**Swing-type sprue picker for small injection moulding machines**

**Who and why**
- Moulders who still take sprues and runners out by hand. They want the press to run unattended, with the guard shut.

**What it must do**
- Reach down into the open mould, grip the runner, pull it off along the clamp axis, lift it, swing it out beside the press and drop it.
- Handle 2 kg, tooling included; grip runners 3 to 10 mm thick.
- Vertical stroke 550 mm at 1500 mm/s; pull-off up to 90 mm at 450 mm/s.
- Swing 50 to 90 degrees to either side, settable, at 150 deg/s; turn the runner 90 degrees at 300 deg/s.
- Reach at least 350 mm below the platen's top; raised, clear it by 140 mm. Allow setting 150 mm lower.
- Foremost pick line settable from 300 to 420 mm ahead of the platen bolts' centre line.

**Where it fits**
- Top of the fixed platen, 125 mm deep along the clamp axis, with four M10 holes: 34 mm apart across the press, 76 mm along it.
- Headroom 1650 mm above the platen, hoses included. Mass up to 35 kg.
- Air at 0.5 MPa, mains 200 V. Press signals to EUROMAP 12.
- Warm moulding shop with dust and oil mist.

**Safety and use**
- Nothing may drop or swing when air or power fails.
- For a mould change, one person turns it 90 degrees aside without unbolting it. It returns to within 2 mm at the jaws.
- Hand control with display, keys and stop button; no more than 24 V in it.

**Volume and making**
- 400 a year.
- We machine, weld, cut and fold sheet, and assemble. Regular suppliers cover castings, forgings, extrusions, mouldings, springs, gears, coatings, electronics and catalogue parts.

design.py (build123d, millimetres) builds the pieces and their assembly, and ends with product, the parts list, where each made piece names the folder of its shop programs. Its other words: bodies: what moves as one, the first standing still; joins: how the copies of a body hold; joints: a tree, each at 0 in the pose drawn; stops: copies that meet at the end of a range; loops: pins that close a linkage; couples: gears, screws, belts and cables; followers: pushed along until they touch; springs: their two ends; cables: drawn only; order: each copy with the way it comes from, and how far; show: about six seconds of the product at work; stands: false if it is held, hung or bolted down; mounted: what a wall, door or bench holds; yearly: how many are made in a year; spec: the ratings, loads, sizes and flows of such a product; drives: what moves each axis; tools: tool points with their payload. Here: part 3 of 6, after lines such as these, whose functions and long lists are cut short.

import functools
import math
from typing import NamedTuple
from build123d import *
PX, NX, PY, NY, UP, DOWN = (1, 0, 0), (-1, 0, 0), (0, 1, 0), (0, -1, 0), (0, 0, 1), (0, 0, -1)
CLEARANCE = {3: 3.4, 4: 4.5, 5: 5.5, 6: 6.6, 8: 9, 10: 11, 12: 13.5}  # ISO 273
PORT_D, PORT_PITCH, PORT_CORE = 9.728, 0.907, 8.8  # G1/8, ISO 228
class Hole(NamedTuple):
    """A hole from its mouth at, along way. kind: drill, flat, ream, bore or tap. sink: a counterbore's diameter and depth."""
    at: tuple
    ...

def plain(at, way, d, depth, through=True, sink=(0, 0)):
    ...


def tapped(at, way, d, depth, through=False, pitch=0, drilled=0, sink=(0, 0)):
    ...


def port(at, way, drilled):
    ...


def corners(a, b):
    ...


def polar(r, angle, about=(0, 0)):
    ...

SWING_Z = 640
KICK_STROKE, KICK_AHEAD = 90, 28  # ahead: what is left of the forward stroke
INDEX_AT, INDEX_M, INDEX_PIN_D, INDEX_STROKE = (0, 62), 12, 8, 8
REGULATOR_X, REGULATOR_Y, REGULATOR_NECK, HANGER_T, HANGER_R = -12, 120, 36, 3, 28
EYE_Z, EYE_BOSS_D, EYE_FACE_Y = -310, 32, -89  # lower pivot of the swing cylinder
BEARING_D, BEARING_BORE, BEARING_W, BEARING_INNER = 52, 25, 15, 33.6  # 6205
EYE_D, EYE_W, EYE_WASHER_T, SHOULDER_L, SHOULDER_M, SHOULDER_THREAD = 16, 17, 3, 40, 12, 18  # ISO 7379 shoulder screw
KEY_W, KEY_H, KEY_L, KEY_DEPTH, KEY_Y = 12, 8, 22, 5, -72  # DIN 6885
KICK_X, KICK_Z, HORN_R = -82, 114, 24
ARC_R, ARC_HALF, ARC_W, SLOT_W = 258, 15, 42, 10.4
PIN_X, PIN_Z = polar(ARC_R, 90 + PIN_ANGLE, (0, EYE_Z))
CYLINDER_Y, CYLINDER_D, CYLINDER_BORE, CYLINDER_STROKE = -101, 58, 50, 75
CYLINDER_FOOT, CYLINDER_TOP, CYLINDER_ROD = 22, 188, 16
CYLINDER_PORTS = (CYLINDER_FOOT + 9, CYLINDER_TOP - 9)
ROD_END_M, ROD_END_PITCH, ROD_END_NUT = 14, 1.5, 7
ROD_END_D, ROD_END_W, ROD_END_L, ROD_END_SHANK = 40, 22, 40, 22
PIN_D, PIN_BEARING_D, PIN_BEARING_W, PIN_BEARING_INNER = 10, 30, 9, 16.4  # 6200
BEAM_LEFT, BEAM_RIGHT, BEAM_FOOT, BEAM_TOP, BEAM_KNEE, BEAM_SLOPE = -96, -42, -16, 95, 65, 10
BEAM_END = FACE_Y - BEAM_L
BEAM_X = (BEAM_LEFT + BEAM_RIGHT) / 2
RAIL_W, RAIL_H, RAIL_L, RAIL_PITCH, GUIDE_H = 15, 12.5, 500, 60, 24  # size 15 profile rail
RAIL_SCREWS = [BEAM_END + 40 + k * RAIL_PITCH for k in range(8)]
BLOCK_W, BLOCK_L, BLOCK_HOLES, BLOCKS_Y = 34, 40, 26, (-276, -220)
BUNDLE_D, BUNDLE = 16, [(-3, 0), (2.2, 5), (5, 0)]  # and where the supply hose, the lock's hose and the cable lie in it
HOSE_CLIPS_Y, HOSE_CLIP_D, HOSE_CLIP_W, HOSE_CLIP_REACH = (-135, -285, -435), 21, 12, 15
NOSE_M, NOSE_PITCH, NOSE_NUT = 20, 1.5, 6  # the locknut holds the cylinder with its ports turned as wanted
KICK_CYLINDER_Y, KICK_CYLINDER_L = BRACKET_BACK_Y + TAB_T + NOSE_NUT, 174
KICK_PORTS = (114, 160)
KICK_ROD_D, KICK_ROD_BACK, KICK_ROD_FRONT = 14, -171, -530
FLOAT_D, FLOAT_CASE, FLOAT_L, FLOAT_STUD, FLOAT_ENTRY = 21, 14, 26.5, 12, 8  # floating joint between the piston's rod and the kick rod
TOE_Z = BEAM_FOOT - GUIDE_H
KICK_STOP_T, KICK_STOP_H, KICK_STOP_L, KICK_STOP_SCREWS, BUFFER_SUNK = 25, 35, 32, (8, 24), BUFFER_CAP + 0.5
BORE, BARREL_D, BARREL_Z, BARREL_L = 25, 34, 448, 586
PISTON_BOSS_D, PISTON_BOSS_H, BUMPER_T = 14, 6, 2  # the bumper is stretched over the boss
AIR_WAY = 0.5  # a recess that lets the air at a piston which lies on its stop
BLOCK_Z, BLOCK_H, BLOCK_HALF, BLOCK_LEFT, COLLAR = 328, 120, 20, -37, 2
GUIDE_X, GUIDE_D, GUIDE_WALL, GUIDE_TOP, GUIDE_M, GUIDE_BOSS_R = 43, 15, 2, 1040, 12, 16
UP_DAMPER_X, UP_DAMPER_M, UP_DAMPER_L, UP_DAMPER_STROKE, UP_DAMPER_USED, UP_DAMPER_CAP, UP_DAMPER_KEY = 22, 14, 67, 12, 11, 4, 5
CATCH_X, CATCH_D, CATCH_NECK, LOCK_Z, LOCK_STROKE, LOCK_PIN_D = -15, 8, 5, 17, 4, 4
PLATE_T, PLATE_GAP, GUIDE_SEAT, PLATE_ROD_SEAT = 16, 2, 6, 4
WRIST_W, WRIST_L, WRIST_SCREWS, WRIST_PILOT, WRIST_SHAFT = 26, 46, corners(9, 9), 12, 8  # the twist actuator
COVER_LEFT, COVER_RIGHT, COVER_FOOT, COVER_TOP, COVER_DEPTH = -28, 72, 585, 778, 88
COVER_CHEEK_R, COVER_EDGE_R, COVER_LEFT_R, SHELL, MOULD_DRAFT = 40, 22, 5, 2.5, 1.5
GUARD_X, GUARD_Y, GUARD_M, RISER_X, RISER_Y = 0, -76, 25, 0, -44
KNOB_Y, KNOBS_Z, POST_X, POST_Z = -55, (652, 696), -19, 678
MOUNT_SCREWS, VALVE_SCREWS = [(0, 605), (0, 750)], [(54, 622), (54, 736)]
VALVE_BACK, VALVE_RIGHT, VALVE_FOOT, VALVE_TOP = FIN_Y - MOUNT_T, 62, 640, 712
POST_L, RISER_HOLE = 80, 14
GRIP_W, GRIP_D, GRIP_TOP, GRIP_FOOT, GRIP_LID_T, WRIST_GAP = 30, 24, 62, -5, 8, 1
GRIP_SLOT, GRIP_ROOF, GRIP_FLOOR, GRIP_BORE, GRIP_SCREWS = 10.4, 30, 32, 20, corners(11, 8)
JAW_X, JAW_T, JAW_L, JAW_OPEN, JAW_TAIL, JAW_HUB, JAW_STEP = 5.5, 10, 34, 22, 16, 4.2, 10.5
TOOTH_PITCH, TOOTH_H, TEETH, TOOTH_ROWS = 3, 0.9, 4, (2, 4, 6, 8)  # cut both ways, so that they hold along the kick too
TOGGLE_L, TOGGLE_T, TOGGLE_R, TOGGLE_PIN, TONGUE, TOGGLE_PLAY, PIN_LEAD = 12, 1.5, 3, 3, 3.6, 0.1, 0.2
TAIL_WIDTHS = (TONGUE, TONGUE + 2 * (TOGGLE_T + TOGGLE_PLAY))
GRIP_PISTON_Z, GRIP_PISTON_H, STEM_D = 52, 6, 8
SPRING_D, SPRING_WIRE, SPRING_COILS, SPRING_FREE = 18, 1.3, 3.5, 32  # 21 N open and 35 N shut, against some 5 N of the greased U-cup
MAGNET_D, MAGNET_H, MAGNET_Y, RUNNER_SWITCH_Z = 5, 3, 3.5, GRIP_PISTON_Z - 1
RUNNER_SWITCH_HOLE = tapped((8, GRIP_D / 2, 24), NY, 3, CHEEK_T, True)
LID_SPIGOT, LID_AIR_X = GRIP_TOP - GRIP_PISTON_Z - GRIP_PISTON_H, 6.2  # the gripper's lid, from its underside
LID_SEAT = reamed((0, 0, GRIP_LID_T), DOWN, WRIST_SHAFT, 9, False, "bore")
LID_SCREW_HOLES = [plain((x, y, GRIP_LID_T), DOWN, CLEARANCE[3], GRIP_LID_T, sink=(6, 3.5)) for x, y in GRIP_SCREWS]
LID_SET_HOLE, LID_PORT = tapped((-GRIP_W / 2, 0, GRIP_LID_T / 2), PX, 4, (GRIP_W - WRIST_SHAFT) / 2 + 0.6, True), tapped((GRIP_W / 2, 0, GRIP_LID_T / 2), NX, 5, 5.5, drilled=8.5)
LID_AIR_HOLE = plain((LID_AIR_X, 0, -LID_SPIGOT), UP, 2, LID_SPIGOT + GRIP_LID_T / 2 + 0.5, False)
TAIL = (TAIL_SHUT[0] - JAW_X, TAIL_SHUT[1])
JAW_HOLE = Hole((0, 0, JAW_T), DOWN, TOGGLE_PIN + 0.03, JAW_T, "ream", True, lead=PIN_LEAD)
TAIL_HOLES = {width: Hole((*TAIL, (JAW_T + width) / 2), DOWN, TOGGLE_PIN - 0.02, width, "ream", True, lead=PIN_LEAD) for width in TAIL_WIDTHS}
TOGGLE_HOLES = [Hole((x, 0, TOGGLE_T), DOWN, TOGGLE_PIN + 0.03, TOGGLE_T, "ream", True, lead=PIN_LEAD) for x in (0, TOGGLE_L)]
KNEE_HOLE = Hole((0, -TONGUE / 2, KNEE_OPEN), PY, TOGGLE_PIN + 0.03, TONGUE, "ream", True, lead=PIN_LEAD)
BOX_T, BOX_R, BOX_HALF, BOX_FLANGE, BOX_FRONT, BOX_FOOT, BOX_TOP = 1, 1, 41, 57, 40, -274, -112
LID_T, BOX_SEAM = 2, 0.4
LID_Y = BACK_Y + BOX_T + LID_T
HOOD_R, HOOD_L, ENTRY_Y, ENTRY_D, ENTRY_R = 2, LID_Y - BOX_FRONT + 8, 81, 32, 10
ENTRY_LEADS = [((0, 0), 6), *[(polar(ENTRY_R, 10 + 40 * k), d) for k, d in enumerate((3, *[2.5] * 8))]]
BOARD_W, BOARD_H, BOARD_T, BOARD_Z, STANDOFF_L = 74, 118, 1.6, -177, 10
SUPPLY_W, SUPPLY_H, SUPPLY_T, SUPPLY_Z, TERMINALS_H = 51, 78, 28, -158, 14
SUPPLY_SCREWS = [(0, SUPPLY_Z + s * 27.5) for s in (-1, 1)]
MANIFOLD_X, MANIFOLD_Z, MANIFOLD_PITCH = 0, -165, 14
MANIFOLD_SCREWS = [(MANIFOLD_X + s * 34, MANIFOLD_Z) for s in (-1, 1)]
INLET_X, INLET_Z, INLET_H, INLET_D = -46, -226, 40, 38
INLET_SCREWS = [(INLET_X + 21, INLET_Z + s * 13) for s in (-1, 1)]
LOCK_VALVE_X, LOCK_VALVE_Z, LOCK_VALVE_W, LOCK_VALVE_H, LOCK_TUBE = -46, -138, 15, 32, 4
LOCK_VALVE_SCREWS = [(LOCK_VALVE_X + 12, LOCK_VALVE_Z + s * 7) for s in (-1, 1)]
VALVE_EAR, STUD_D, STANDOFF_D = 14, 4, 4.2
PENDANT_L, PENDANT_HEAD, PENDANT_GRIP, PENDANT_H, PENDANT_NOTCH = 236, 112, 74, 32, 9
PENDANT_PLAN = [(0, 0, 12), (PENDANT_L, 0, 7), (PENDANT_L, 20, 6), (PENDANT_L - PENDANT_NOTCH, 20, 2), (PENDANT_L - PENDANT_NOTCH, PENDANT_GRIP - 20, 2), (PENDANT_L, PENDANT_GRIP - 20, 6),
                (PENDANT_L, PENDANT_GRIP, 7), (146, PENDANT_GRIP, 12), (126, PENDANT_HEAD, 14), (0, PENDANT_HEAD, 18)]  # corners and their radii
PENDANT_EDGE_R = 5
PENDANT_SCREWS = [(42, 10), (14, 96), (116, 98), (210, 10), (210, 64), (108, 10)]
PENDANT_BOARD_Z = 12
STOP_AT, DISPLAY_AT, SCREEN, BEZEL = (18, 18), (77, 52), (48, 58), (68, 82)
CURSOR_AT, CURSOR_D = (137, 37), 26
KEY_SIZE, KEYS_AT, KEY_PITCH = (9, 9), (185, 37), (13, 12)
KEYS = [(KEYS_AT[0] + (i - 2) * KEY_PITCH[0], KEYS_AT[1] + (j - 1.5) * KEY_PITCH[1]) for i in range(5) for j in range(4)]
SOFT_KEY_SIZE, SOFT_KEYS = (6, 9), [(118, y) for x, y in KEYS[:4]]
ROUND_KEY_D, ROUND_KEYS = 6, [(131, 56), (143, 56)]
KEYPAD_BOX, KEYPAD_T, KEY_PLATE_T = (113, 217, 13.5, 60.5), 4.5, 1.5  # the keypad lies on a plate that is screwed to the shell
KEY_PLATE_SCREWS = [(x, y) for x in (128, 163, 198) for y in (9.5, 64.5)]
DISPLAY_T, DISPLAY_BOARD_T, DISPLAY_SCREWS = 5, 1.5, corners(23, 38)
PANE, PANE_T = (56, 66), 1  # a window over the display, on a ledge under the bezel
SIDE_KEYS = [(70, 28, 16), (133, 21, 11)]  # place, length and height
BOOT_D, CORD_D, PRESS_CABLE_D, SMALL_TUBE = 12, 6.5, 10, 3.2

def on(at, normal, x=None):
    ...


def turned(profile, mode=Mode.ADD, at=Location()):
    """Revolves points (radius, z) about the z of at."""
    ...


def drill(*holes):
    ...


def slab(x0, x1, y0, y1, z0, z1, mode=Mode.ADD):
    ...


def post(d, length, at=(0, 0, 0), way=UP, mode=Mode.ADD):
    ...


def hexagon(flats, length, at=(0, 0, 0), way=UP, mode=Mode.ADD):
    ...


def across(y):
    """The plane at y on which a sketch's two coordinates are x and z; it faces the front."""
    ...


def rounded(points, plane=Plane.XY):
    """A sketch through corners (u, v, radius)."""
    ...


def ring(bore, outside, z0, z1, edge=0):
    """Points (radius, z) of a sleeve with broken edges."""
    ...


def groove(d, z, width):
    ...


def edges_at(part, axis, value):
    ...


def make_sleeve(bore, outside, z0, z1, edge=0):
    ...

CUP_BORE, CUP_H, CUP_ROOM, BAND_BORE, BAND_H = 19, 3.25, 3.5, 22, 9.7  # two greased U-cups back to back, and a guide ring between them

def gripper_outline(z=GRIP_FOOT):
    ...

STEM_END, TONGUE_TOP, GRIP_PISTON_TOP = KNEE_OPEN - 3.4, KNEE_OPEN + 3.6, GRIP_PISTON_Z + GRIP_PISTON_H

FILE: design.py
GRIP_PISTON_PROFILE = [(0, STEM_END), (STEM_D / 2 - 0.5, STEM_END), (STEM_D / 2, STEM_END + 0.5), (STEM_D / 2, GRIP_PISTON_Z), (GRIP_BORE / 2 - 0.35, GRIP_PISTON_Z), (GRIP_BORE / 2 - 0.05, GRIP_PISTON_Z + 0.3),
                       (GRIP_BORE / 2 - 0.05, GRIP_PISTON_TOP), (0, GRIP_PISTON_TOP)]
GRIP_GROOVE, GRIP_CUP_H = (14, GRIP_PISTON_Z + 1.3, 3), 2.55  # for a pneumatic U-cup 20 x 14
LID_GROOVE, LID_PILOT = (16.6, 0.7 - LID_SPIGOT, 2.65), GRIP_BORE - 0.06
CROWN_RECESS = Hole((0, 0, GRIP_PISTON_TOP), DOWN, GRIP_BORE - 4, AIR_WAY, "flat")
MAGNET_HOLE = Hole((0, MAGNET_Y, GRIP_PISTON_TOP - AIR_WAY), DOWN, MAGNET_D + 0.1, MAGNET_H, "flat")


def make_gripper_lid():
    with BuildPart() as lid:
        extrude(gripper_outline(0), GRIP_LID_T, dir=UP)
        turned([(0, -LID_SPIGOT), (LID_PILOT / 2 - 0.3, -LID_SPIGOT), (LID_PILOT / 2, 0.3 - LID_SPIGOT), (LID_PILOT / 2, 0), (0, 0)])
        groove(*LID_GROOVE)
        drill(LID_SEAT, LID_SET_HOLE, LID_PORT, LID_AIR_HOLE, *LID_SCREW_HOLES)
    return lid.part


def make_grip_piston():
    with BuildPart() as piston:
        turned(GRIP_PISTON_PROFILE)
        groove(*GRIP_GROOVE)
        for s in (-1, 1):
            slab(-STEM_D, STEM_D, s * TONGUE / 2, s * STEM_D, STEM_END, TONGUE_TOP, Mode.SUBTRACT)
        drill(KNEE_HOLE, CROWN_RECESS, MAGNET_HOLE)
    return piston.part


def jaw_outline():
    """Drawn shut, about its pivot: the tail, the hub, and the finger with its teeth."""
    teeth = [(-JAW_X + TOOTH_H * (k % 2), -JAW_L + TOOTH_PITCH / 2 * k) for k in range(2 * TEETH + 1)]
    tail = [polar(s * (TOGGLE_R - 0.2), -JAW_OPEN, TAIL) for s in (1, -1)]
    with BuildSketch() as outline:
        Polygon((-JAW_HUB + 0.2, 0), (-JAW_HUB + 0.2, -19), *teeth[::-1], (-JAW_X + 4, -JAW_L), (JAW_HUB - 2, -16), (JAW_HUB - 0.2, 0), *tail, align=None)
        Circle(JAW_HUB)
        with Locations(TAIL):
            Circle(TOGGLE_R)
    return outline.sketch


def jaw_with_tail(width):
    with BuildPart() as jaw:
        extrude(jaw_outline(), JAW_T, dir=UP)
        for s in (-1, 1):
            slab(-10, 15, JAW_STEP, 25, (JAW_T + s * width) / 2, JAW_T / 2 + s * JAW_T, Mode.SUBTRACT)
        with BuildSketch(across(-JAW_L)):
            for z in TOOTH_ROWS:
                Polygon((-JAW_X, z - TOOTH_H), (-JAW_X + TOOTH_H, z), (-JAW_X, z + TOOTH_H), align=None)
        extrude(amount=JAW_L / 2, dir=PY, mode=Mode.SUBTRACT)
        drill(JAW_HOLE, TAIL_HOLES[width])
    return jaw.part


def make_jaw():
    return jaw_with_tail(TAIL_WIDTHS[0])


def make_counter_jaw():
    return jaw_with_tail(TAIL_WIDTHS[1])


def toggle_outline():
    with BuildSketch() as outline:
        with Locations((TOGGLE_L / 2, 0)):
            SlotCenterToCenter(TOGGLE_L, 2 * TOGGLE_R)
    return outline.sketch


def make_toggle_link():
    with BuildPart() as link:
        extrude(toggle_outline(), TOGGLE_T)
        drill(*TOGGLE_HOLES)
    return link.part


def make_grip_spring():
    return make_sleeve(SPRING_D - 2 * SPRING_WIRE, SPRING_D, 0, GRIP_PISTON_Z - GRIP_FLOOR)


# ================================================================ pendant
SEAM_Z = PENDANT_H / 2


@functools.cache
def pendant_lump(side, inset):
    """Outside or room of the upper (1) or lower (-1) shell, from the seam."""
    with BuildPart() as lump:
        with BuildSketch(Plane.XY.offset(SEAM_Z)):
            add(rounded(PENDANT_PLAN))
            if inset:
                offset(amount=-inset)
        extrude(amount=SEAM_Z - inset, dir=(0, 0, side), taper=MOULD_DRAFT)
        fillet(edges_at(lump.part, 2, SEAM_Z + side * (SEAM_Z - inset)), PENDANT_EDGE_R - inset)
    return lump.part


def pendant_ways():
    """The seats of the cord's boot and of the side keys, half in each shell."""
    with BuildPart() as ways:
        post(BOOT_D, 10, (PENDANT_L - PENDANT_NOTCH - 6, PENDANT_GRIP / 2, SEAM_Z), PX)
        for key in SIDE_KEYS:
            extrude(side_key_section(key, 0, 5), 7, dir=NY)
    return ways.part


def side_key_section(key, grow, y):
    x, a, b = key[0], key[1] / 2 + grow, key[2] / 2 + grow
    return rounded([(x + u, SEAM_Z + v, r) for u, v, r in ((a, 0, 0), (a - 1, b, 2), (1 - a, b, 2), (-a, 0, 0), (1 - a, -b, 2), (a - 1, -b, 2))], across(y))


CEILING = PENDANT_H - SHELL
DISPLAY_BOSSES = [(DISPLAY_AT[0] + x, DISPLAY_AT[1] + y) for x, y in DISPLAY_SCREWS]


def pendant_face():
    """The upper shell's outside, with the window's recess."""
    with BuildPart() as face:
        add(pendant_lump(1, 0))
        with BuildSketch(Plane.XY.offset(PENDANT_H)):
            with Locations(DISPLAY_AT):
                RectangleRounded(PANE[0] + 0.6, PANE[1] + 0.6, 2.3)
        extrude(amount=-PANE_T, mode=Mode.SUBTRACT)
    return face.part


def make_pendant_top():
    board = PENDANT_BOARD_Z + BOARD_T
    with BuildPart() as shell:
        add(pendant_face())
        add(pendant_lump(1, SHELL), mode=Mode.SUBTRACT)
        for x, y in PENDANT_SCREWS:
            turned([(1.2, board), (2.8, board), (3.1, CEILING + 0.5), (0, CEILING + 0.5), (0, CEILING + 0.2), (1.05, CEILING + 0.2)], at=Pos(x, y))
        for spots, high in ((KEY_PLATE_SCREWS, KEYPAD_T), (DISPLAY_BOSSES, DISPLAY_T)):
            for x, y in spots:
                turned([(0, -high), (2.4, -high), (2.5, 0.5), (0, 0.5)], at=Pos(x, y, CEILING))
                turned([(0, -high), (0.9, -high), (0.85, 5.6 - high), (0, 5.6 - high)], Mode.SUBTRACT, Pos(x, y, CEILING))
        with BuildSketch(Plane.XY.offset(CEILING - 1)):
            with Locations(DISPLAY_AT):
                RectangleRounded(*SCREEN, 1)
            for spots, size in ((KEYS, KEY_SIZE), (SOFT_KEYS, SOFT_KEY_SIZE)):
                with Locations(*spots):
                    RectangleRounded(size[0] + 0.6, size[1] + 0.6, 1.8)
            with Locations(*ROUND_KEYS):
                Circle(ROUND_KEY_D / 2 + 0.3)
            with Locations(CURSOR_AT):
                Circle(CURSOR_D / 2 + 0.3)
            with Locations(STOP_AT):
                Circle(8.1)  # 16 mm panel hole, IEC 60947-5-1
        extrude(amount=SHELL + 2, mode=Mode.SUBTRACT)
        add(pendant_ways(), mode=Mode.SUBTRACT)
    return shell.part


PENDANT_SEAT_Z = PENDANT_BOARD_Z - SHELL


def make_pendant_bottom():
    with BuildPart() as shell:
        add(pendant_lump(-1, 0))
        add(pendant_lump(-1, SHELL), mode=Mode.SUBTRACT)
        for x, y in PENDANT_SCREWS:
            turned([(0, 1), (5.2, 1), (4.8, PENDANT_BOARD_Z), (0, PENDANT_BOARD_Z)], at=Pos(x, y))
            turned([(0, -1), (3.4, -1), (3.1, PENDANT_SEAT_Z), (1.6, PENDANT_SEAT_Z), (1.6, SEAM_Z), (0, SEAM_Z)], Mode.SUBTRACT, Pos(x, y))
        add(pendant_ways(), mode=Mode.SUBTRACT)
    return shell.part


PENDANT_BOARD = [(32, 5.5), (216, 5.5), (216, 26), (204, 26), (204, 48), (216, 48), (216, 68.5), (140, 68.5), (122, 103), (9, 103), (9, 32), (32, 32)]


def make_pendant_board():
    with BuildPart() as board:
        with BuildSketch():
            Polygon(*PENDANT_BOARD, align=None)
            with Locations(*PENDANT_SCREWS):
                Circle(1.6, mode=Mode.SUBTRACT)
        extrude(amount=BOARD_T)
    return board.part


BEZEL_T = 1


def bezel_outline():
    with BuildSketch() as outline:
        RectangleRounded(*BEZEL, 3)
        RectangleRounded(SCREEN[0], SCREEN[1], 1, mode=Mode.SUBTRACT)
    return outline.sketch


def make_display_bezel():
    with BuildPart() as bezel:
        extrude(bezel_outline(), BEZEL_T)
    return bezel.part


def pane_outline():
    with BuildSketch() as outline:
        RectangleRounded(*PANE, 2)
    return outline.sketch


def make_display_window():
    with BuildPart() as pane:
        extrude(pane_outline(), PANE_T)
    return pane.part

def key_plate_outline():
    """Under the whole keypad, with a slot for its bare flat tail, which goes into an FFC socket."""
    left, right, near, far = KEYPAD_BOX
    (x0, y0), (x1, y1) = KEY_PLATE_SCREWS[0], KEY_PLATE_SCREWS[-1]
    with BuildSketch() as outline:
        with Locations(((left + right) / 2, (near + far) / 2)):
            RectangleRounded(right - left, far - near, 2)
        with Locations(((x0 + x1) / 2, (y0 + y1) / 2)):
            RectangleRounded(x1 - x0 + 8, y1 - y0 + 8, 3)
        with Locations(*KEY_PLATE_SCREWS):
            Circle(1.3, mode=Mode.SUBTRACT)
        with Locations(KEYS_AT):
            SlotOverall(30, 3, mode=Mode.SUBTRACT)
    return outline.sketch


def make_keypad_plate():
    with BuildPart() as plate:
        extrude(key_plate_outline(), KEY_PLATE_T)
    return plate.part


# ================================================================ standard parts
CAP_HEADS = {3: (5.5, 2.5), 4: (7, 3), 5: (8.5, 4), 6: (10, 5), 8: (13, 6)}  # ISO 4762: head and key
BUTTON_HEADS = {3: (5.7, 1.65, 2), 4: (7.6, 2.2, 2.5)}  # ISO 7380: head, height and key


def shank(d, length):
    return [(0, -length), (d / 2 - 0.12 * min(d, 5), -length), (d / 2, 0.12 * min(d, 5) - length), (d / 2, 0)]


@functools.cache
def make_cap_screw(d, length):
    head, key = CAP_HEADS[d]
    with BuildPart() as screw:
        turned([*shank(d, length), (head / 2, 0), (head / 2, 0.9 * d), (0.45 * head, d), (0, d)])
        hexagon(key, 0.55 * d, (0, 0, d), DOWN, Mode.SUBTRACT)
    return screw.part


@functools.cache
def make_button_screw(d, length):
    head, high, key = BUTTON_HEADS[d]
    with BuildPart() as screw:
        turned([*shank(d, length), (head / 2, 0), (head / 2, 0.15 * high), (0.45 * head, 0.4 * high), (0.25 * head, high), (0, high)])
        hexagon(key, 0.6 * high, (0, 0, high), DOWN, Mode.SUBTRACT)
    return screw.part


def make_tapping_screw(d, length, head, high):
    with BuildPart() as screw:
        turned([(0, -length), (0.1 * d, -length), (d / 2, 0.8 * d - length), (d / 2, 0), (head / 2, 0), (head / 2, 0.58 * high), (head / 3, high), (0, high)])
    return screw.part


def make_shoulder_screw():
    tip = -SHOULDER_L - SHOULDER_THREAD
    with BuildPart() as screw:
        turned([(0, tip), (SHOULDER_M / 2, tip), (SHOULDER_M / 2, -SHOULDER_L), (EYE_D / 2 - 0.02, -SHOULDER_L), (EYE_D / 2 - 0.02, 0), (12, 0), (12, 10), (11, 11), (0, 11)])
        hexagon(8, 6, (0, 0, 11), DOWN, Mode.SUBTRACT)
    return screw.part


@functools.cache
def make_nut(d, flats, high):
    with BuildPart() as nut:
        hexagon(flats, high)
        post(d, high, mode=Mode.SUBTRACT)
    return nut.part


def make_nylon_nut():
    with BuildPart() as nut:
        add(make_nut(PIN_D, 16, 8.4))
        turned([(PIN_D / 2, 8.4), (7.5, 8.4), (7.5, 10.3), (6.4, 11.4), (PIN_D / 2, 11.4)])
    return nut.part


def make_bumper():
    """Its face is grooved, so that the air gets past it."""
    with BuildPart() as bumper:
        turned(ring(PISTON_BOSS_D - 0.5, BORE - 1, 0, BUMPER_T))
        with Locations((0, 0, BUMPER_T)), PolarLocations(0, 3, angular_range=180):
            Box(BORE, 2, 2 * AIR_WAY, mode=Mode.SUBTRACT)
    return bumper.part


def make_u_cup(bore, outside, high, on_rod=False):
    """From its heel to its lips, which are drawn as they stand free. The heel stands clear of the face that slides."""
    inner, outer = bore / 2, outside / 2
    heel, lips = ((inner + 0.2, outer), (inner - 0.35, outer + 0.15)) if on_rod else ((inner, outer - 0.2), (inner - 0.15, outer + 0.35))
    with BuildPart() as cup:
        turned([(heel[0], 0), (heel[1], 0), (lips[1], high - 0.3), (lips[1] - 0.75, high), ((inner + outer) / 2, high / 2), (lips[0] + 0.75, high), (lips[0], high - 0.3)])
    return cup.part


def make_guide_ring():
    with BuildPart() as band:
        turned(ring(BAND_BORE, BORE - 0.06, 0, BAND_H))
        slab(-0.75, 0.75, 0, BORE, 0, BAND_H, Mode.SUBTRACT)
    return band.part


SLOT_NUT_T = 4
SLOT_NUT_HOLES = [tapped((0, y, 0), NX, 5, SLOT_NUT_T, True) for y in KICK_STOP_SCREWS]


def make_slot_nut():
    with BuildPart() as nut:
        slab(-SLOT_NUT_T, 0, 0, KICK_STOP_L, -4.9, 4.9)
        drill(*SLOT_NUT_HOLES)
    return nut.part


CLIP_TAB, CLIP_EYE, HOSE_EYE, TIE_W, TIE_T = 1.5, (0, 6.5, 2.5), (0, HOSE_CLIP_REACH, HOSE_CLIP_D / 2), 3.6, 1.1


def make_clip(eye, lead, outside, width, screw):
    """A P-clip about its screw; the lead runs along x."""
    a, start = width / 2, Vector(eye) - Vector(width / 2, 0, 0)
    with BuildPart() as clip:
        extrude(rounded([(-a, -a, a - 0.5), (a, -a, a - 0.5), (a, eye[1], 0), (-a, eye[1], 0)]), CLIP_TAB, dir=UP)
        post(outside, width, start, PX)
        post(lead + 0.1, width, start, PX, Mode.SUBTRACT)
        post(screw + 0.2, CLIP_TAB, mode=Mode.SUBTRACT)
    return clip.part


def make_cable_tie():
    """Drawn up round the bundle and cut off at its head."""
    with BuildPart() as tie:
        turned(ring(BUNDLE_D, BUNDLE_D + 2 * TIE_T, -TIE_W / 2, TIE_W / 2))
        slab(-3, 3, -BUNDLE_D / 2, -BUNDLE_D / 2 - 4.5, -3, 3)
    return tie.part


def make_dowel(d, length):
    with BuildPart() as dowel:
        turned([(0, 0), (0.4 * d, 0), (d / 2, 0.1 * d), (d / 2, length - 0.1 * d), (0.4 * d, length), (0, length)])
    return dowel.part


def make_outer_ring(inner, outside, width):
    with BuildPart() as outer:
        a, b, c = inner / 2 + 0.05, outside / 2 - 3, outside / 2
        turned([(a, 0.3), (b, 0.3), (b, 0), (c, 0), (c, width), (b, width), (b, width - 0.3), (a, width - 0.3)])
    return outer.part


def make_o_ring(bore, cord):
    with BuildPart() as seal:
        Torus((bore + cord) / 2, cord / 2)
    return seal.part


def make_circlip(bore, outside, thick, gap):
    with BuildPart() as clip:
        turned(ring(bore, outside, 0, thick))
        slab(-gap / 2, gap / 2, 0, outside, 0, thick, Mode.SUBTRACT)
    return clip.part


def make_shaft_nut():
    with BuildPart() as nut:
        turned([(BEARING_BORE / 2, 0), (16, 0), (19, 2), (19, 9), (BEARING_BORE / 2, 9)])
        with PolarLocations(19, 4):
            Box(4, 5, 20, mode=Mode.SUBTRACT)
    return nut.part


def make_key():
    with BuildPart() as key:
        with BuildSketch():
            SlotOverall(KEY_L, KEY_W)
        extrude(amount=KEY_H)
    return key.part


def make_clinch_nut():
    with BuildPart() as nut:
        turned([(2, -0.9), (2.7, -0.9), (2.7, 0), (3.95, 0), (3.95, 2), (2, 2)])
    return nut.part


def make_earth_stud():
    with BuildPart() as stud:
        post(4, 10)
    return stud.part


GLANDS = {12: (15, 16.7, 22, 7), 16: (19, 21.2, 25, 10.2)}  # flats, cap, height and bore


def make_gland(m):
    flats, cap, high, bore = GLANDS[m]
    with BuildPart() as gland:
        turned([(0, -8), (m / 2, -8), (m / 2, 5.5), (cap / 2, 5.5), (cap / 2, high - 5), (m / 2, high), (0, high)])
        hexagon(flats, 3.5)
        post(bore, high + 8, (0, 0, -8), mode=Mode.SUBTRACT)
    return gland.part


def make_entry_plate():
    """It snaps into the hood and seals on it with its brim; its membrane closes round each lead."""
    r = ENTRY_D / 2
    with BuildPart() as plate:
        turned([(0, -LID_T - 2), (r, -LID_T - 2), (r + 0.7, -LID_T), (r, -LID_T), (r, 0), (r + 2.5, 0), (r + 2.5, 3), (r + 1, 5), (0, 5)])
        for at, d in ENTRY_LEADS:
            post(d, 20, (*at, -10), mode=Mode.SUBTRACT)
    return plate.part


def make_grommet(hole, sheet):
    r = hole / 2
    with BuildPart() as grommet:
        turned([(r - 1.8, -sheet - 2), (r, -sheet - 2), (r + 0.7, -sheet), (r, -sheet), (r, 0), (r + 2, 0), (r + 2, 2), (r - 1.8, 2)])
    return grommet.part


def make_set_screw(d, length):
    with BuildPart() as screw:
        turned([*shank(d, length), (0, 0)])
        hexagon(d / 2, 0.6 * d, way=DOWN, mode=Mode.SUBTRACT)
    return screw.part


# ================================================================ bought units
CYLINDER_PISTON_Z, CYLINDER_PISTON_H = CYLINDER_FOOT + 30, 30
ROD_TIP, ROD_THREAD = ARC_R - ROD_END_L + 15, 27
KICK_BORE, KICK_BORE_Z, KICK_PISTON_H, KICK_NOSE, KICK_PORT_R = 20, 4, 16, 26, 18
KICK_TIP = KICK_ROD_BACK + FLOAT_L - FLOAT_ENTRY - KICK_CYLINDER_Y
CYLINDER_PORT_R = CYLINDER_D / 2 + 2
KICK_PORT_WAYS = (NY, PX)


def make_swing_cylinder():
    r = CYLINDER_D / 2
    with BuildPart() as case:
        turned([(0, CYLINDER_FOOT), (r - 3, CYLINDER_FOOT), (r, CYLINDER_FOOT + 3), (r, CYLINDER_FOOT + 24), (r - 1.5, CYLINDER_FOOT + 25), (r - 1.5, CYLINDER_TOP - 25), (r, CYLINDER_TOP - 24),
                (r, CYLINDER_TOP - 3), (r - 3, CYLINDER_TOP), (14, CYLINDER_TOP), (14, CYLINDER_TOP + 8), (0, CYLINDER_TOP + 8)])
        extrude(rounded([(-15, -15, 10), (15, -15, 10), (15, CYLINDER_FOOT + 1, 0), (-15, CYLINDER_FOOT + 1, 0)], Plane.XZ), EYE_W / 2, both=True)
        for z in CYLINDER_PORTS:
            post(14, 8, (-CYLINDER_PORT_R, 0, z), PX)
            post(PORT_D, 8, (-CYLINDER_PORT_R, 0, z), PX, Mode.SUBTRACT)
            post(9, r + 3, (0, 0, z), (0.8, -0.6, 0))  # cushion screws
        post(EYE_D, EYE_W, (0, -EYE_W / 2, 0), PY, Mode.SUBTRACT)
        post(CYLINDER_BORE, CYLINDER_PISTON_H + CYLINDER_STROKE, (0, 0, CYLINDER_PISTON_Z), mode=Mode.SUBTRACT)
        post(CYLINDER_ROD + 0.1, 50, (0, 0, CYLINDER_TOP - 40), mode=Mode.SUBTRACT)
    return case.part


def make_swing_rod():
    with BuildPart() as rod:
        post(CYLINDER_BORE - 0.1, CYLINDER_PISTON_H, (0, 0, CYLINDER_PISTON_Z))
        post(CYLINDER_ROD, ROD_TIP - ROD_THREAD - CYLINDER_PISTON_Z, (0, 0, CYLINDER_PISTON_Z))
        post(ROD_END_M, ROD_THREAD, (0, 0, ROD_TIP), DOWN)
    return rod.part


SWITCH_BANDS = [CYLINDER_PISTON_Z + 9 + z for z in (0, CYLINDER_STROKE)]


def make_swing_switch():
    r = CYLINDER_D / 2 - 1.5
    with BuildPart() as switch:
        turned(ring(2 * r, 2 * r + 1.2, 0, 8))
        slab(-r - 8, -r - 0.2, -5, 5, -5, 17)
    return switch.part


def make_kick_cylinder():
    """z from its shoulder to the back; both ports are in its back half."""
    with BuildPart() as case:
        turned([(0, -KICK_NOSE), (NOSE_M / 2, -KICK_NOSE), (NOSE_M / 2, 0), (15, 0), (15, 18), (13.5, 19), (13.5, KICK_PORTS[0] - 11), (16, KICK_PORTS[0] - 10), (16, KICK_CYLINDER_L - 2), (14, KICK_CYLINDER_L), (0, KICK_CYLINDER_L)])
        for z, way in zip(KICK_PORTS, KICK_PORT_WAYS):
            post(14, KICK_PORT_R, (0, 0, z), way)
            post(PORT_D, 7.5, Vector(0, 0, z) + Vector(way) * KICK_PORT_R, -Vector(way), Mode.SUBTRACT)
        post(KICK_BORE, KICK_STROKE + KICK_PISTON_H, (0, 0, KICK_BORE_Z), mode=Mode.SUBTRACT)
        post(8.1, KICK_NOSE + KICK_BORE_Z, (0, 0, -KICK_NOSE), mode=Mode.SUBTRACT)
    return case.part


def make_kick_piston():
    with BuildPart() as rod:
        post(KICK_BORE - 0.1, KICK_PISTON_H, (0, 0, KICK_BORE_Z + KICK_AHEAD))
        post(8, KICK_BORE_Z + KICK_AHEAD - KICK_TIP, (0, 0, KICK_TIP))
    return rod.part


FLOAT_HOLE = tapped((0, 0, FLOAT_L), DOWN, 8, FLOAT_ENTRY + 2, drilled=FLOAT_ENTRY + 3)


def make_floating_joint():
    r = FLOAT_D / 2
    with BuildPart() as coupling:
        turned([*shank(8, FLOAT_STUD), (r - 1, 0), (r, 1), (r, FLOAT_CASE - 1), (r - 1, FLOAT_CASE), (0, FLOAT_CASE)])
        hexagon(13, FLOAT_L - FLOAT_CASE, (0, 0, FLOAT_CASE))
        drill(FLOAT_HOLE)
    return coupling.part


RAIL_GROOVE_Z = BEAM_FOOT - 8.5


def make_rail():
    with BuildPart() as rail:
        slab(BEAM_X - RAIL_W / 2, BEAM_X + RAIL_W / 2, BEAM_END, BEAM_END + RAIL_L, BEAM_FOOT - RAIL_H, BEAM_FOOT)
        for s in (-1, 1):
            post(4, RAIL_L, (BEAM_X + s * RAIL_W / 2, BEAM_END, RAIL_GROOVE_Z), PY, Mode.SUBTRACT)
        drill(*RAIL_HOLES)
    return rail.part


RAIL_HOLES = [plain((BEAM_X, y, BEAM_FOOT - RAIL_H), UP, CLEARANCE[4], RAIL_H, sink=(7.5, 5.3)) for y in RAIL_SCREWS]
GUIDE_BLOCK_HOLES = [tapped((s * BLOCK_HOLES / 2, 0, 0), UP, 4, 7) for s in (-1, 1)]


def make_guide_block():
    with BuildPart() as block:
        slab(-BLOCK_W / 2, BLOCK_W / 2, -BLOCK_L / 2, BLOCK_L / 2, 0, GUIDE_H - 4.5)
        slab(-RAIL_W / 2 - 0.1, RAIL_W / 2 + 0.1, -BLOCK_L, BLOCK_L, GUIDE_H - RAIL_H - 0.2, GUIDE_H, Mode.SUBTRACT)
        for s in (-1, 1):
            post(3.92, BLOCK_L, (s * RAIL_W / 2, -BLOCK_L / 2, RAIL_GROOVE_Z - TOE_Z), PY)
        post(6, 9, (0, -BLOCK_L / 2, 4.5), NY)  # grease nipple
        drill(*GUIDE_BLOCK_HOLES)
    return block.part


def make_absorber(m, length, stroke):
    """Its threaded tube, from its nose back to -z."""
    with BuildPart() as tube:
        turned([(0, -length), (m / 2 - 1.5, -length), (m / 2, 1.5 - length), (m / 2, 0), (0, 0)])
        post(m / 2 + 1, stroke + 6, (0, 0, -5), DOWN, Mode.SUBTRACT)
        post(0.3 * m + 0.1, 6, (0, 0, 0), DOWN, Mode.SUBTRACT)
    return tube.part


def make_up_absorber():
    """A key from the block's top turns it by a socket in its foot."""
    with BuildPart() as tube:
        add(make_absorber(UP_DAMPER_M, UP_DAMPER_L, UP_DAMPER_STROKE))
        hexagon(UP_DAMPER_KEY, 4, (0, 0, -UP_DAMPER_L), mode=Mode.SUBTRACT)
    return tube.part


def make_plunger(m, stroke, cap):
    with BuildPart() as plunger:
        turned([(0, -10), (m / 4 + 0.45, -10), (m / 4 + 0.45, -5), (0.15 * m, -5), (0.15 * m, stroke), (m / 2 - 0.3, stroke), (m / 2 - 0.3, stroke + cap), (0, stroke + cap)])
        fillet(edges_at(plunger.part, 2, stroke + cap), min(0.33 * m, 0.6 * cap))
    return plunger.part


CLAMP_SCREW_L = 25


def make_clamp_lever():
    with BuildPart() as lever:
        turned([*shank(6, CLAMP_SCREW_L), (5, 0), (5, 8), (7, 8), (7, 24), (5, 27), (0, 27)])
        extrude(rounded([(4, 16, 0), (62, 36, 2), (62, 42, 2), (4, 25, 0)], Plane.XZ), 4, both=True)
    return lever.part


INDEX_THREAD, INDEX_FLATS, INDEX_HEAD, INDEX_STEM, INDEX_KNOB_D, INDEX_KNOB_H = 22, 17, 12, 5, 25, 22


def make_index_plunger():
    """From the face of its hexagon, with the thread toward -z."""
    with BuildPart() as case:
        turned([*shank(INDEX_M, INDEX_THREAD), (0, 0)])
        hexagon(INDEX_FLATS, INDEX_HEAD)
        post(INDEX_PIN_D, INDEX_THREAD, way=DOWN, mode=Mode.SUBTRACT)
        post(INDEX_STEM, INDEX_HEAD, mode=Mode.SUBTRACT)
    return case.part


def make_index_pin():
    r, stem, knob = INDEX_PIN_D / 2 - 0.02, INDEX_STEM / 2 - 0.03, INDEX_KNOB_D / 2
    tip, top = -INDEX_THREAD - INDEX_STROKE, INDEX_HEAD + INDEX_KNOB_H
    with BuildPart() as pin:
        turned([(0, tip), (r - 0.8, tip), (r, tip + 0.8), (r, -INDEX_STROKE), (stem, -INDEX_STROKE), (stem, INDEX_HEAD), (7, INDEX_HEAD), (7, top - 11), (knob, top - 7), (knob, top - 2), (knob - 3, top), (0, top)])
    return pin.part


SPOUT_Z, SPOUT_L, ELBOW_Z, ELBOW_L = 12, 18, 17, 24
SUPPLY_TUBE, ARM_TUBE = 8, 10


def make_speed_controller():
    with BuildPart() as throttle:
        turned([(0, -6.5), (PORT_D / 2, -6.5), (PORT_D / 2, 0), (6, 0), (6, 19), (2, 19), (2, 24), (4.5, 24), (4.5, 30), (0, 30)])
        hexagon(13, 5)
        post(10, SPOUT_L, (0, 0, SPOUT_Z), PX)
        post(6.1, 10, (SPOUT_L, 0, SPOUT_Z), NX, Mode.SUBTRACT)
    return throttle.part


def make_elbow(tube):
    with BuildPart() as elbow:
        post(PORT_D, 6, way=DOWN)
        hexagon(14, 5)
        post(13, ELBOW_Z)
        with Locations((0, 0, ELBOW_Z)):
            Sphere(8.5)
        post(tube + 6, ELBOW_L, (0, 0, ELBOW_Z), PX)
        post(tube + 0.1, ELBOW_L + 3, (ELBOW_L, 0, ELBOW_Z), NX, Mode.SUBTRACT)
        post(6, ELBOW_Z + 6, (0, 0, -6), mode=Mode.SUBTRACT)
    return elbow.part


FITTING_H, SHEATH_BORE = 21, 9


def make_hose_fitting():
    with BuildPart() as fitting:
        turned([(0, -10), (GUIDE_M / 2, -10), (GUIDE_M / 2, 0), (7, 0), (7, FITTING_H - 2), (8, FITTING_H - 2), (8, FITTING_H), (0, FITTING_H)])
        hexagon(16, 7)
        post(SHEATH_BORE, 40, (0, 0, -10), mode=Mode.SUBTRACT)
        post(10.1, 13, (0, 0, FITTING_H), DOWN, Mode.SUBTRACT)
    return fitting.part


NIPPLE_L = PLATE_T - GUIDE_SEAT + 10


def make_nipple():
    with BuildPart() as nipple:
        post(GUIDE_M, NIPPLE_L, way=DOWN)
        hexagon(16, 6)
        post(SHEATH_BORE, 40, (0, 0, 6), DOWN, Mode.SUBTRACT)
    return nipple.part


def make_regulator():
    """From the shoulder under its bracket: neck, body, bowl and drain."""
    with BuildPart() as unit:
        extrude(rounded([(x, y, 6) for x, y in corners(25, 25)]), 44, dir=DOWN)
        turned([(0, 10), (REGULATOR_NECK / 2, 10), (REGULATOR_NECK / 2, -44), (21, -44), (21, -56), (19, -58), (19, -130), (14, -138), (7, -139), (7, -162), (0, -162)])
        with Locations((0, 0, -96)), PolarLocations(19, 4, 45):
            Box(4, 8, 56, mode=Mode.SUBTRACT)  # windows in the bowl's guard
        post(PORT_D, 8, (25, 0, -22), NX, Mode.SUBTRACT)
        post(14, 16, (-25, 0, -22), NX)  # supply coupling
        post(8, 14, (-41, 0, -22), PX, Mode.SUBTRACT)
    return unit.part


def make_regulator_knob():
    with BuildPart() as knob:
        turned([(0, 10), (17, 10), (16, 49), (13, 52), (0, 52)])
        with Locations((0, 0, 38)), PolarLocations(17, 12):
            Box(3, 3, 30, mode=Mode.SUBTRACT)
    return knob.part


def make_gauge():
    with BuildPart() as gauge:
        turned([(0, 0), (6, 0), (6, 10), (17, 12), (19, 14), (19, 34), (17, 34), (17, 31), (0, 31)])
        slab(-0.7, 0.7, -4, 15, 31, 32)
    return gauge.part


MANIFOLD_T, MANIFOLD_H, VALVE_W, VALVE_H, VALVE_T, SANDWICH_T = 20, 44, 13, 56, 22, 12
STATIONS = [MANIFOLD_X + (k - 1.5) * MANIFOLD_PITCH for k in range(4)]  # kick, swing, wrist, grip
MANIFOLD_TOP = MANIFOLD_Z + MANIFOLD_H / 2 + 8
MANIFOLD_FEED = (MANIFOLD_X + 21, LID_Y + 8, MANIFOLD_Z - MANIFOLD_H / 2 - 8)
MANIFOLD_PORTS = [(x, LID_Y + y) for x in STATIONS[:2] for y in (5, 15)] + [(x, LID_Y + 10) for x in STATIONS[2:]]
MANIFOLD_TUBES = [6] * 4 + [SMALL_TUBE] * 2
WRIST_THROTTLE_H = 16


def make_manifold():
    front = LID_Y + MANIFOLD_T
    with BuildPart() as bank:
        slab(MANIFOLD_X - 29, MANIFOLD_X + 29, LID_Y, front, MANIFOLD_Z - MANIFOLD_H / 2, MANIFOLD_Z + MANIFOLD_H / 2)
        slab(MANIFOLD_X - 40, MANIFOLD_X + 40, LID_Y, LID_Y + VALVE_EAR, MANIFOLD_Z - 10, MANIFOLD_Z + 10)
        for (x, y), tube in zip(MANIFOLD_PORTS, MANIFOLD_TUBES):
            post(9, 9, (x, y, MANIFOLD_TOP), DOWN)
            post(tube + 0.1, 8, (x, y, MANIFOLD_TOP), DOWN, Mode.SUBTRACT)
        x, y = MANIFOLD_PORTS[4]  # the wrist's, with a needle throttle that slows the turn and the spring's return
        post(9, WRIST_THROTTLE_H, (x, y, MANIFOLD_TOP))
        post(5, 12, (x, y, MANIFOLD_TOP + 5), PY)
        post(SMALL_TUBE + 0.1, WRIST_THROTTLE_H, (x, y, MANIFOLD_TOP), mode=Mode.SUBTRACT)
        post(13, 9, MANIFOLD_FEED)
        post(SUPPLY_TUBE + 0.1, 8, MANIFOLD_FEED, mode=Mode.SUBTRACT)
        drill(*[plain((x, LID_Y, z), PY, CLEARANCE[4], VALVE_EAR) for x, z in MANIFOLD_SCREWS])
    return bank.part


def make_sandwich(checks):
    """A block of check valves under a valve, each with a button that lets the trapped air off for service."""
    with BuildPart() as block:
        slab(-VALVE_W / 2, VALVE_W / 2, 0, SANDWICH_T, -VALVE_H / 2, VALVE_H / 2)
        for s in (1, -1)[:checks]:
            post(5, 2, (0, SANDWICH_T / 2, s * VALVE_H / 2), (0, 0, s))
    return block.part


def make_valve(width, high):
    with BuildPart() as valve:
        slab(-width / 2, width / 2, 0, VALVE_T, -high / 2, high / 2)
        for z in (4, 14):
            post(5, 1.5, (0, VALVE_T, z), PY)  # hand overrides
    return valve.part


COIL_H, COIL_PLUG = 26, 5


def make_coil():
    """Two stand back to back under each valve, and share a keyed three-pin socket."""
    with BuildPart() as coil:
        slab(-VALVE_W / 2, VALVE_W / 2, 0.2, VALVE_T / 2, -COIL_H, 0)
        slab(-4, 4, 0.2, 4.5, -COIL_H - COIL_PLUG, -COIL_H)
    return coil.part


INLET_TOP, INLET_Y = INLET_Z + INLET_H / 2 + 10, LID_Y + 22
INLET_PORTS = [((INLET_X - 4, INLET_Y + 6, INLET_TOP), DOWN, ARM_TUBE), ((INLET_X + 1, INLET_Y - 12, INLET_TOP), DOWN, LOCK_TUBE),  # to the arm valve, to the lock valve
               ((INLET_X, LID_Y + INLET_D + 10, INLET_Z), NY, SUPPLY_TUBE), ((INLET_X + 36, LID_Y + 8, INLET_Z), NX, SUPPLY_TUBE)]  # from the regulator, to the manifold


def make_dump_valve():
    with BuildPart() as valve:
        slab(INLET_X - 14, INLET_X + 14, LID_Y, LID_Y + INLET_D, INLET_Z - INLET_H / 2, INLET_Z + INLET_H / 2)
        slab(INLET_X, INLET_X + 26, LID_Y, LID_Y + VALVE_EAR, INLET_Z - 18, INLET_Z + 18)
        post(6, 5, (INLET_X - 8, LID_Y + INLET_D, INLET_Z - 14), PY)  # throttle of the soft start
        for at, way, d in INLET_PORTS:
            post(d + 5, 11, at, way)
            post(d + 0.1, 10, at, way, Mode.SUBTRACT)
        post(PORT_D, 8, (INLET_X, INLET_Y, INLET_Z - INLET_H / 2), UP, Mode.SUBTRACT)
        drill(*[plain((x, LID_Y, z), PY, CLEARANCE[4], VALVE_EAR) for x, z in INLET_SCREWS])
    return valve.part


LOCK_VALVE_T = 18
LOCK_VALVE_PORTS = [(*INLET_PORTS[1][0][:2], LOCK_VALVE_Z + s * (LOCK_VALVE_H / 2 + 7)) for s in (-1, 1)]  # in and out


def make_lock_valve():
    left, right = LOCK_VALVE_X - LOCK_VALVE_W / 2, LOCK_VALVE_X + LOCK_VALVE_W / 2
    with BuildPart() as valve:
        slab(left, right, LID_Y, LID_Y + LOCK_VALVE_T, LOCK_VALVE_Z - LOCK_VALVE_H / 2, LOCK_VALVE_Z + LOCK_VALVE_H / 2)
        slab(right, right + 8.5, LID_Y, LID_Y + VALVE_EAR, LOCK_VALVE_Z - 11.5, LOCK_VALVE_Z + 11.5)
        post(5, 1.5, (LOCK_VALVE_X, LID_Y + LOCK_VALVE_T, LOCK_VALVE_Z + 8), PY)  # exhaust filter
        for at, way in zip(LOCK_VALVE_PORTS, (UP, DOWN)):
            post(LOCK_TUBE + 5, 8, at, way)
            post(LOCK_TUBE + 0.1, 10, at, way, Mode.SUBTRACT)
        drill(*[plain((x, LID_Y, z), PY, CLEARANCE[4], VALVE_EAR) for x, z in LOCK_VALVE_SCREWS])
    return valve.part


def make_silencer():
    with BuildPart() as silencer:
        turned([(0, -6.5), (PORT_D / 2, -6.5), (PORT_D / 2, 0), (6, 0), (6, 12), (10.5, 14), (10.5, 66), (9, 68), (0, 68)])
        hexagon(14, 6)
    return silencer.part


SUPPLY_HOLES = [tapped((x, BOX_FRONT + BOX_T, z), PY, 3, 4) for x, z in SUPPLY_SCREWS]


def make_power_supply():
    back = BOX_FRONT + BOX_T
    with BuildPart() as supply:
        slab(-SUPPLY_W / 2, SUPPLY_W / 2, back, back + SUPPLY_T, SUPPLY_Z - SUPPLY_H / 2, SUPPLY_Z + SUPPLY_H / 2)
        slab(-20, 20, back, back + 14, SUPPLY_Z - SUPPLY_H / 2 - TERMINALS_H, SUPPLY_Z - SUPPLY_H / 2)  # covered terminals: L, N, earth, 0 V, 24 V
        drill(*SUPPLY_HOLES)
    return supply.part


ARM_VALVE_HOLES = [tapped((x, VALVE_BACK, z), NY, 4, 9) for x, z in VALVE_SCREWS] + [port((VALVE_RIGHT, KNOB_Y, z), NX, 9) for z in KNOBS_Z]
FEED_Z, SUB_BASE_Y, ARM_CHECK_T, ARM_VALVE_W = VALVE_TOP + 22, KNOB_Y - 9, 22, 18


def tube_socket(at, way):
    post(ARM_TUBE + 6, 11, at, way)
    post(ARM_TUBE + 0.1, 10, at, way, Mode.SUBTRACT)


def make_arm_valve_base():
    with BuildPart() as base:
        slab(-12, VALVE_RIGHT, VALVE_BACK, SUB_BASE_Y, VALVE_FOOT, VALVE_TOP)
        slab(VALVE_RIGHT - 16, VALVE_RIGHT, VALVE_BACK, VALVE_BACK - 14, VALVE_SCREWS[0][1] - 6, VALVE_SCREWS[1][1] + 6)
        slab(12.5, 34, SUB_BASE_Y, GUARD_Y - 9, VALVE_TOP - 32, VALVE_TOP)  # socket of the arm cable
        tube_socket((RISER_X, RISER_Y, VALVE_TOP + 10), DOWN)
        tube_socket((RISER_X, RISER_Y, VALVE_FOOT - 10), UP)
        drill(*ARM_VALVE_HOLES)
    return base.part


def make_arm_pilot_check():
    with BuildPart() as block:
        slab(-12, 12, SUB_BASE_Y, SUB_BASE_Y - ARM_CHECK_T, VALVE_FOOT, FEED_Z - 10)
        post(6, 3, (0, SUB_BASE_Y - ARM_CHECK_T / 2, VALVE_FOOT), DOWN)  # lets the trapped air off for service
        tube_socket((GUARD_X, GUARD_Y, FEED_Z), DOWN)
    return block.part


def make_throttle():
    neck = COVER_RIGHT - VALVE_RIGHT
    with BuildPart() as throttle:
        turned([(0, -6), (PORT_D / 2, -6), (PORT_D / 2, 0), (6.5, 0), (6.5, neck), (11.5, neck), (11.5, neck + 3), (3, neck + 3), (3, neck + 6), (6.5, neck + 6), (6.5, neck + 14), (0, neck + 14)])
    return throttle.part


POST_HOLES = [tapped((0, 0, 0), UP, 4, 9), tapped((0, 0, POST_L), DOWN, 4, 9)]


def make_cover_post():
    with BuildPart() as spacer:
        hexagon(7, POST_L)
        drill(*POST_HOLES)
    return spacer.part


GUARD_BORE, GUARD_H, GUARD_R, GUARD_BEND, GUARD_TURNS, GUARD_HEADING = 20, 26, 124, 46, 9, 248


def guard_line(part, aside=0, turn=0):
    """A point that far along the spiral guard's bent axis, aside from it."""
    angle = math.radians(GUARD_BEND * part)
    r = GUARD_R - aside * math.cos(turn)
    return GUARD_R - r * math.cos(angle), aside * math.sin(turn), GUARD_H - 3 + r * math.sin(angle)


def make_spiral_guard():
    steps = 8 * GUARD_TURNS
    with BuildPart() as guard:
        turned([(GUARD_BORE / 2, -9), (GUARD_M / 2, -9), (GUARD_M / 2, 0), (14.5, 0), (14.5, 9), (16, 9), (16, GUARD_H - 5), (15, GUARD_H), (GUARD_BORE / 2, GUARD_H)])
        hexagon(30, 7)
        post(GUARD_BORE, 10, mode=Mode.SUBTRACT)
        with BuildLine() as coil:
            Spline(*[guard_line(k / steps, GUARD_BORE / 2 + 2.5, k * math.pi / 4) for k in range(steps + 1)])
        with BuildSketch(Plane(coil.line @ 0, z_dir=coil.line % 0)):
            Circle(2.2)
        sweep(path=coil.line)
    return guard.part


LOCK_NOSE, LOCK_L = 9, 26


def make_lock_cylinder():
    with BuildPart() as case:
        turned([(0, -LOCK_NOSE), (4, -LOCK_NOSE), (4, 0), (6.5, 0), (6.5, LOCK_L), (0, LOCK_L)])
        hexagon(14, 4)
        post(7, 12, (0, 0, 14), PX)
        post(LOCK_TUBE + 0.1, 6, (12, 0, 14), NX, Mode.SUBTRACT)
        post(10, 6 + LOCK_STROKE, (0, 0, 8), mode=Mode.SUBTRACT)
        post(4.06, 60, (0, 0, -LOCK_NOSE), mode=Mode.SUBTRACT)
    return case.part


def make_lock_pin():
    tip = CATCH_NECK / 2 + 0.2 - BLOCK_HALF
    with BuildPart() as pin:
        turned([(0, tip), (LOCK_PIN_D / 2, tip), (LOCK_PIN_D / 2, 8), (4.97, 8), (4.97, 14), (2, 14), (2, LOCK_L + 2), (4, LOCK_L + 2), (4, LOCK_L + 6), (0, LOCK_L + 6)])
    return pin.part


def make_round_switch(d, length):
    with BuildPart() as switch:
        post(d, length)
    return switch.part


FLAT_SWITCH_H = 11


def make_flat_switch():
    """It looks along -x at the steel cap of the absorber, when that is pressed home."""
    with BuildPart() as switch:
        extrude(rounded([(-18, -6, 2), (6, -6, 2), (6, 6, 2), (-18, 6, 2)]), 5, dir=UP)
        slab(-18, -6, -6, 6, 0, FLAT_SWITCH_H)
        post(CLEARANCE[3], 5, mode=Mode.SUBTRACT)
    return switch.part


SWITCH_LUG = 1.5


def make_runner_switch():
    """On the gripper's back, held by a screw in the slot of its lug."""
    x, back, z = RUNNER_SWITCH_HOLE.at
    with BuildPart() as switch:
        slab(-3, 3, back, back + 4.5, RUNNER_SWITCH_Z - 10, RUNNER_SWITCH_Z + 10)
        slab(3, x + 4.5, back, back + SWITCH_LUG, z - 7, RUNNER_SWITCH_Z)
        with BuildSketch(across(back)):
            with Locations((x, z)):
                SlotCenterToCenter(6, 3.2, rotation=90)
        extrude(amount=SWITCH_LUG, dir=PY, mode=Mode.SUBTRACT)
    return switch.part


WRIST_PORT, WRIST_ROTOR, WRIST_FLAT = (WRIST_W / 2 + 5, 0, -27), (16, 12, 30), WRIST_SHAFT / 2 - 0.5  # rotor: diameter, foot and top above the case's underside
WRIST_HOLES = [plain((x, y, -WRIST_L), UP, CLEARANCE[3], WRIST_L, sink=(6, WRIST_L - 20)) for x, y in WRIST_SCREWS]


def make_wrist_case():
    """From its top face down: a square body with a pilot, four through holes, one port and a switch groove."""
    d, foot, top = WRIST_ROTOR
    with BuildPart() as case:
        extrude(rounded([(x, y, 3) for x, y in corners(WRIST_W / 2, WRIST_W / 2)]), WRIST_L, dir=DOWN)
        post(WRIST_PILOT - 0.05, 1.5)
        slab(-2, 2, -WRIST_W, 3 - WRIST_W / 2, -WRIST_L, 0, Mode.SUBTRACT)
        post(8, 6, WRIST_PORT, NX)
        post(SMALL_TUBE + 0.1, 6, WRIST_PORT, NX, Mode.SUBTRACT)
        turned([(0, 0), (WRIST_SHAFT / 2 + 0.02, 0), (WRIST_SHAFT / 2 + 0.02, foot), (d / 2, foot), (d / 2, top), (0, top)], Mode.SUBTRACT, Pos(0, 0, -WRIST_L))
        drill(*WRIST_HOLES)
    return case.part


def make_wrist_table():
    """The actuator's output, from the case's underside: a small flange, and a shaft whose flat stops short of its end."""
    (d, foot, top), r, end = WRIST_ROTOR, WRIST_SHAFT / 2 - 0.01, -WRIST_GAP - 8.5
    with BuildPart() as table:
        turned([(0, end), (r - 0.4, end), (r, end + 0.4), (r, -WRIST_GAP), (7, -WRIST_GAP), (7, -0.2), (r, -0.2), (r, foot + 0.05), (d / 2 - 0.03, foot + 0.05), (d / 2 - 0.03, top - 0.05), (0, top - 0.05)])
        slab(-WRIST_SHAFT, -WRIST_FLAT, -r, r, end + 2.4, end + 6.6, Mode.SUBTRACT)
    return table.part


NOZZLE_L, NOZZLE_STUD = 11, 4


def make_gripper_fitting():
    with BuildPart() as fitting:
        turned([(0, -NOZZLE_STUD), (LID_PORT.d / 2, -NOZZLE_STUD), (LID_PORT.d / 2, 0), (3.2, 0), (3.2, NOZZLE_L), (0, NOZZLE_L)])
        hexagon(7, 4)
        post(SMALL_TUBE + 0.1, 9, (0, 0, NOZZLE_L), DOWN, Mode.SUBTRACT)
        post(2.5, NOZZLE_L, (0, 0, -NOZZLE_STUD), mode=Mode.SUBTRACT)
    return fitting.part

def make_display():
    """From the shell's ceiling: glass, frame, and a board with four holes."""
    x, y = DISPLAY_SCREWS[0]
    with BuildPart() as display:
        extrude(rounded([(u, v, 1) for u, v in corners(SCREEN[0] / 2 - 0.2, SCREEN[1] / 2 - 0.2)]), SHELL - PANE_T - 0.5, dir=UP)
        slab(-SCREEN[0] / 2 - 4, SCREEN[0] / 2 + 4, -SCREEN[1] / 2 - 4, SCREEN[1] / 2 + 4, -DISPLAY_T, 0)
        slab(-x - 5, x + 5, -y - 2.5, y + 2.5, -DISPLAY_T - DISPLAY_BOARD_T, -DISPLAY_T)
        drill(*[plain((u, v, -DISPLAY_T), DOWN, 2.5, DISPLAY_BOARD_T) for u, v in DISPLAY_SCREWS])
    return display.part


def make_keypad():
    with BuildPart() as pad:
        slab(*KEYPAD_BOX, -KEYPAD_T, 0)
        with BuildSketch():
            for spots, size in ((KEYS, KEY_SIZE), (SOFT_KEYS, SOFT_KEY_SIZE)):
                with Locations(*spots):
                    RectangleRounded(*size, 1.5)
            with Locations(*ROUND_KEYS):
                Circle(ROUND_KEY_D / 2)
            with Locations(CURSOR_AT):
                Circle(CURSOR_D / 2)
                Circle(5, mode=Mode.SUBTRACT)
                Rectangle(CURSOR_D + 1, 1.5, rotation=45, mode=Mode.SUBTRACT)
                Rectangle(CURSOR_D + 1, 1.5, rotation=-45, mode=Mode.SUBTRACT)
                Circle(4)
        extrude(amount=SHELL + 1.5)
    return pad.part


STOP_PUSH = 3


def make_stop_switch():
    with BuildPart() as switch:
        turned([(0, -24), (8, -24), (8, 0), (13, 0), (12, 5), (4.05, 5), (4.05, 0), (6, 0), (6, -3 - STOP_PUSH), (0, -3 - STOP_PUSH)])
    return switch.part


def make_stop_button():
    with BuildPart() as button:
        turned([(0, -3), (5.95, -3), (5.95, 0), (4, 0), (4, 9), (14, 9), (14.5, 13), (13, 17), (8, 20), (0, 21)])
    return button.part


BOOT_L = 42


def make_cord_boot():
    r = BOOT_D / 2
    with BuildPart() as boot:
        turned([(CORD_D / 2 + 0.05, -5.5), (r + 2, -5.5), (r + 2, -SHELL - 0.3), (r, -SHELL - 0.3), (r, 0), (r + 3, 0), (r + 3, 6), (r + 1, 8), (4.8, BOOT_L), (CORD_D / 2 + 0.05, BOOT_L)])
    return boot.part


def make_side_key(size):
    with BuildPart() as key:
        extrude(side_key_section(size, -0.05, 3), 3.1, dir=NY)
        extrude(side_key_section(size, 1, -0.02), 1.5, dir=NY)
        extrude(side_key_section(size, 1.5, SHELL + 0.3), 1.2, dir=PY)
    return key.part


def make_corner_pad():
    with BuildPart() as pad:
        with BuildSketch(Plane.XY.offset(PENDANT_EDGE_R)):
            RectangleRounded(60, 60, 13.5, align=(Align.MIN, Align.MIN))
        extrude(amount=PENDANT_H - 2 * PENDANT_EDGE_R)
        slab(0, 11, 0, 26, 0, PENDANT_H, Mode.INTERSECT)
        with Locations((1.5, 1.5)):
            add([pendant_lump(1, 0), pendant_lump(-1, 0)], mode=Mode.SUBTRACT)
    return pad.part


# ================================================================ places
SWING_AXIS = Pos(0, 0, SWING_Z)
SHAFT = SWING_AXIS * on((0, 0, 0), PY, PX)
LEAN, LEAN_SIDE = Vector(PIN_X, 0, PIN_Z - EYE_Z).normalized(), Vector(PIN_Z - EYE_Z, 0, -PIN_X).normalized()
CYLINDER = SWING_AXIS * on((0, CYLINDER_Y, EYE_Z), LEAN, LEAN_SIDE)
ANGLE_PIN = SWING_AXIS * on((PIN_X, 0, PIN_Z), NY, LEAN_SIDE)
KICK_AXIS = SWING_AXIS * Pos(KICK_X, 0, KICK_Z)
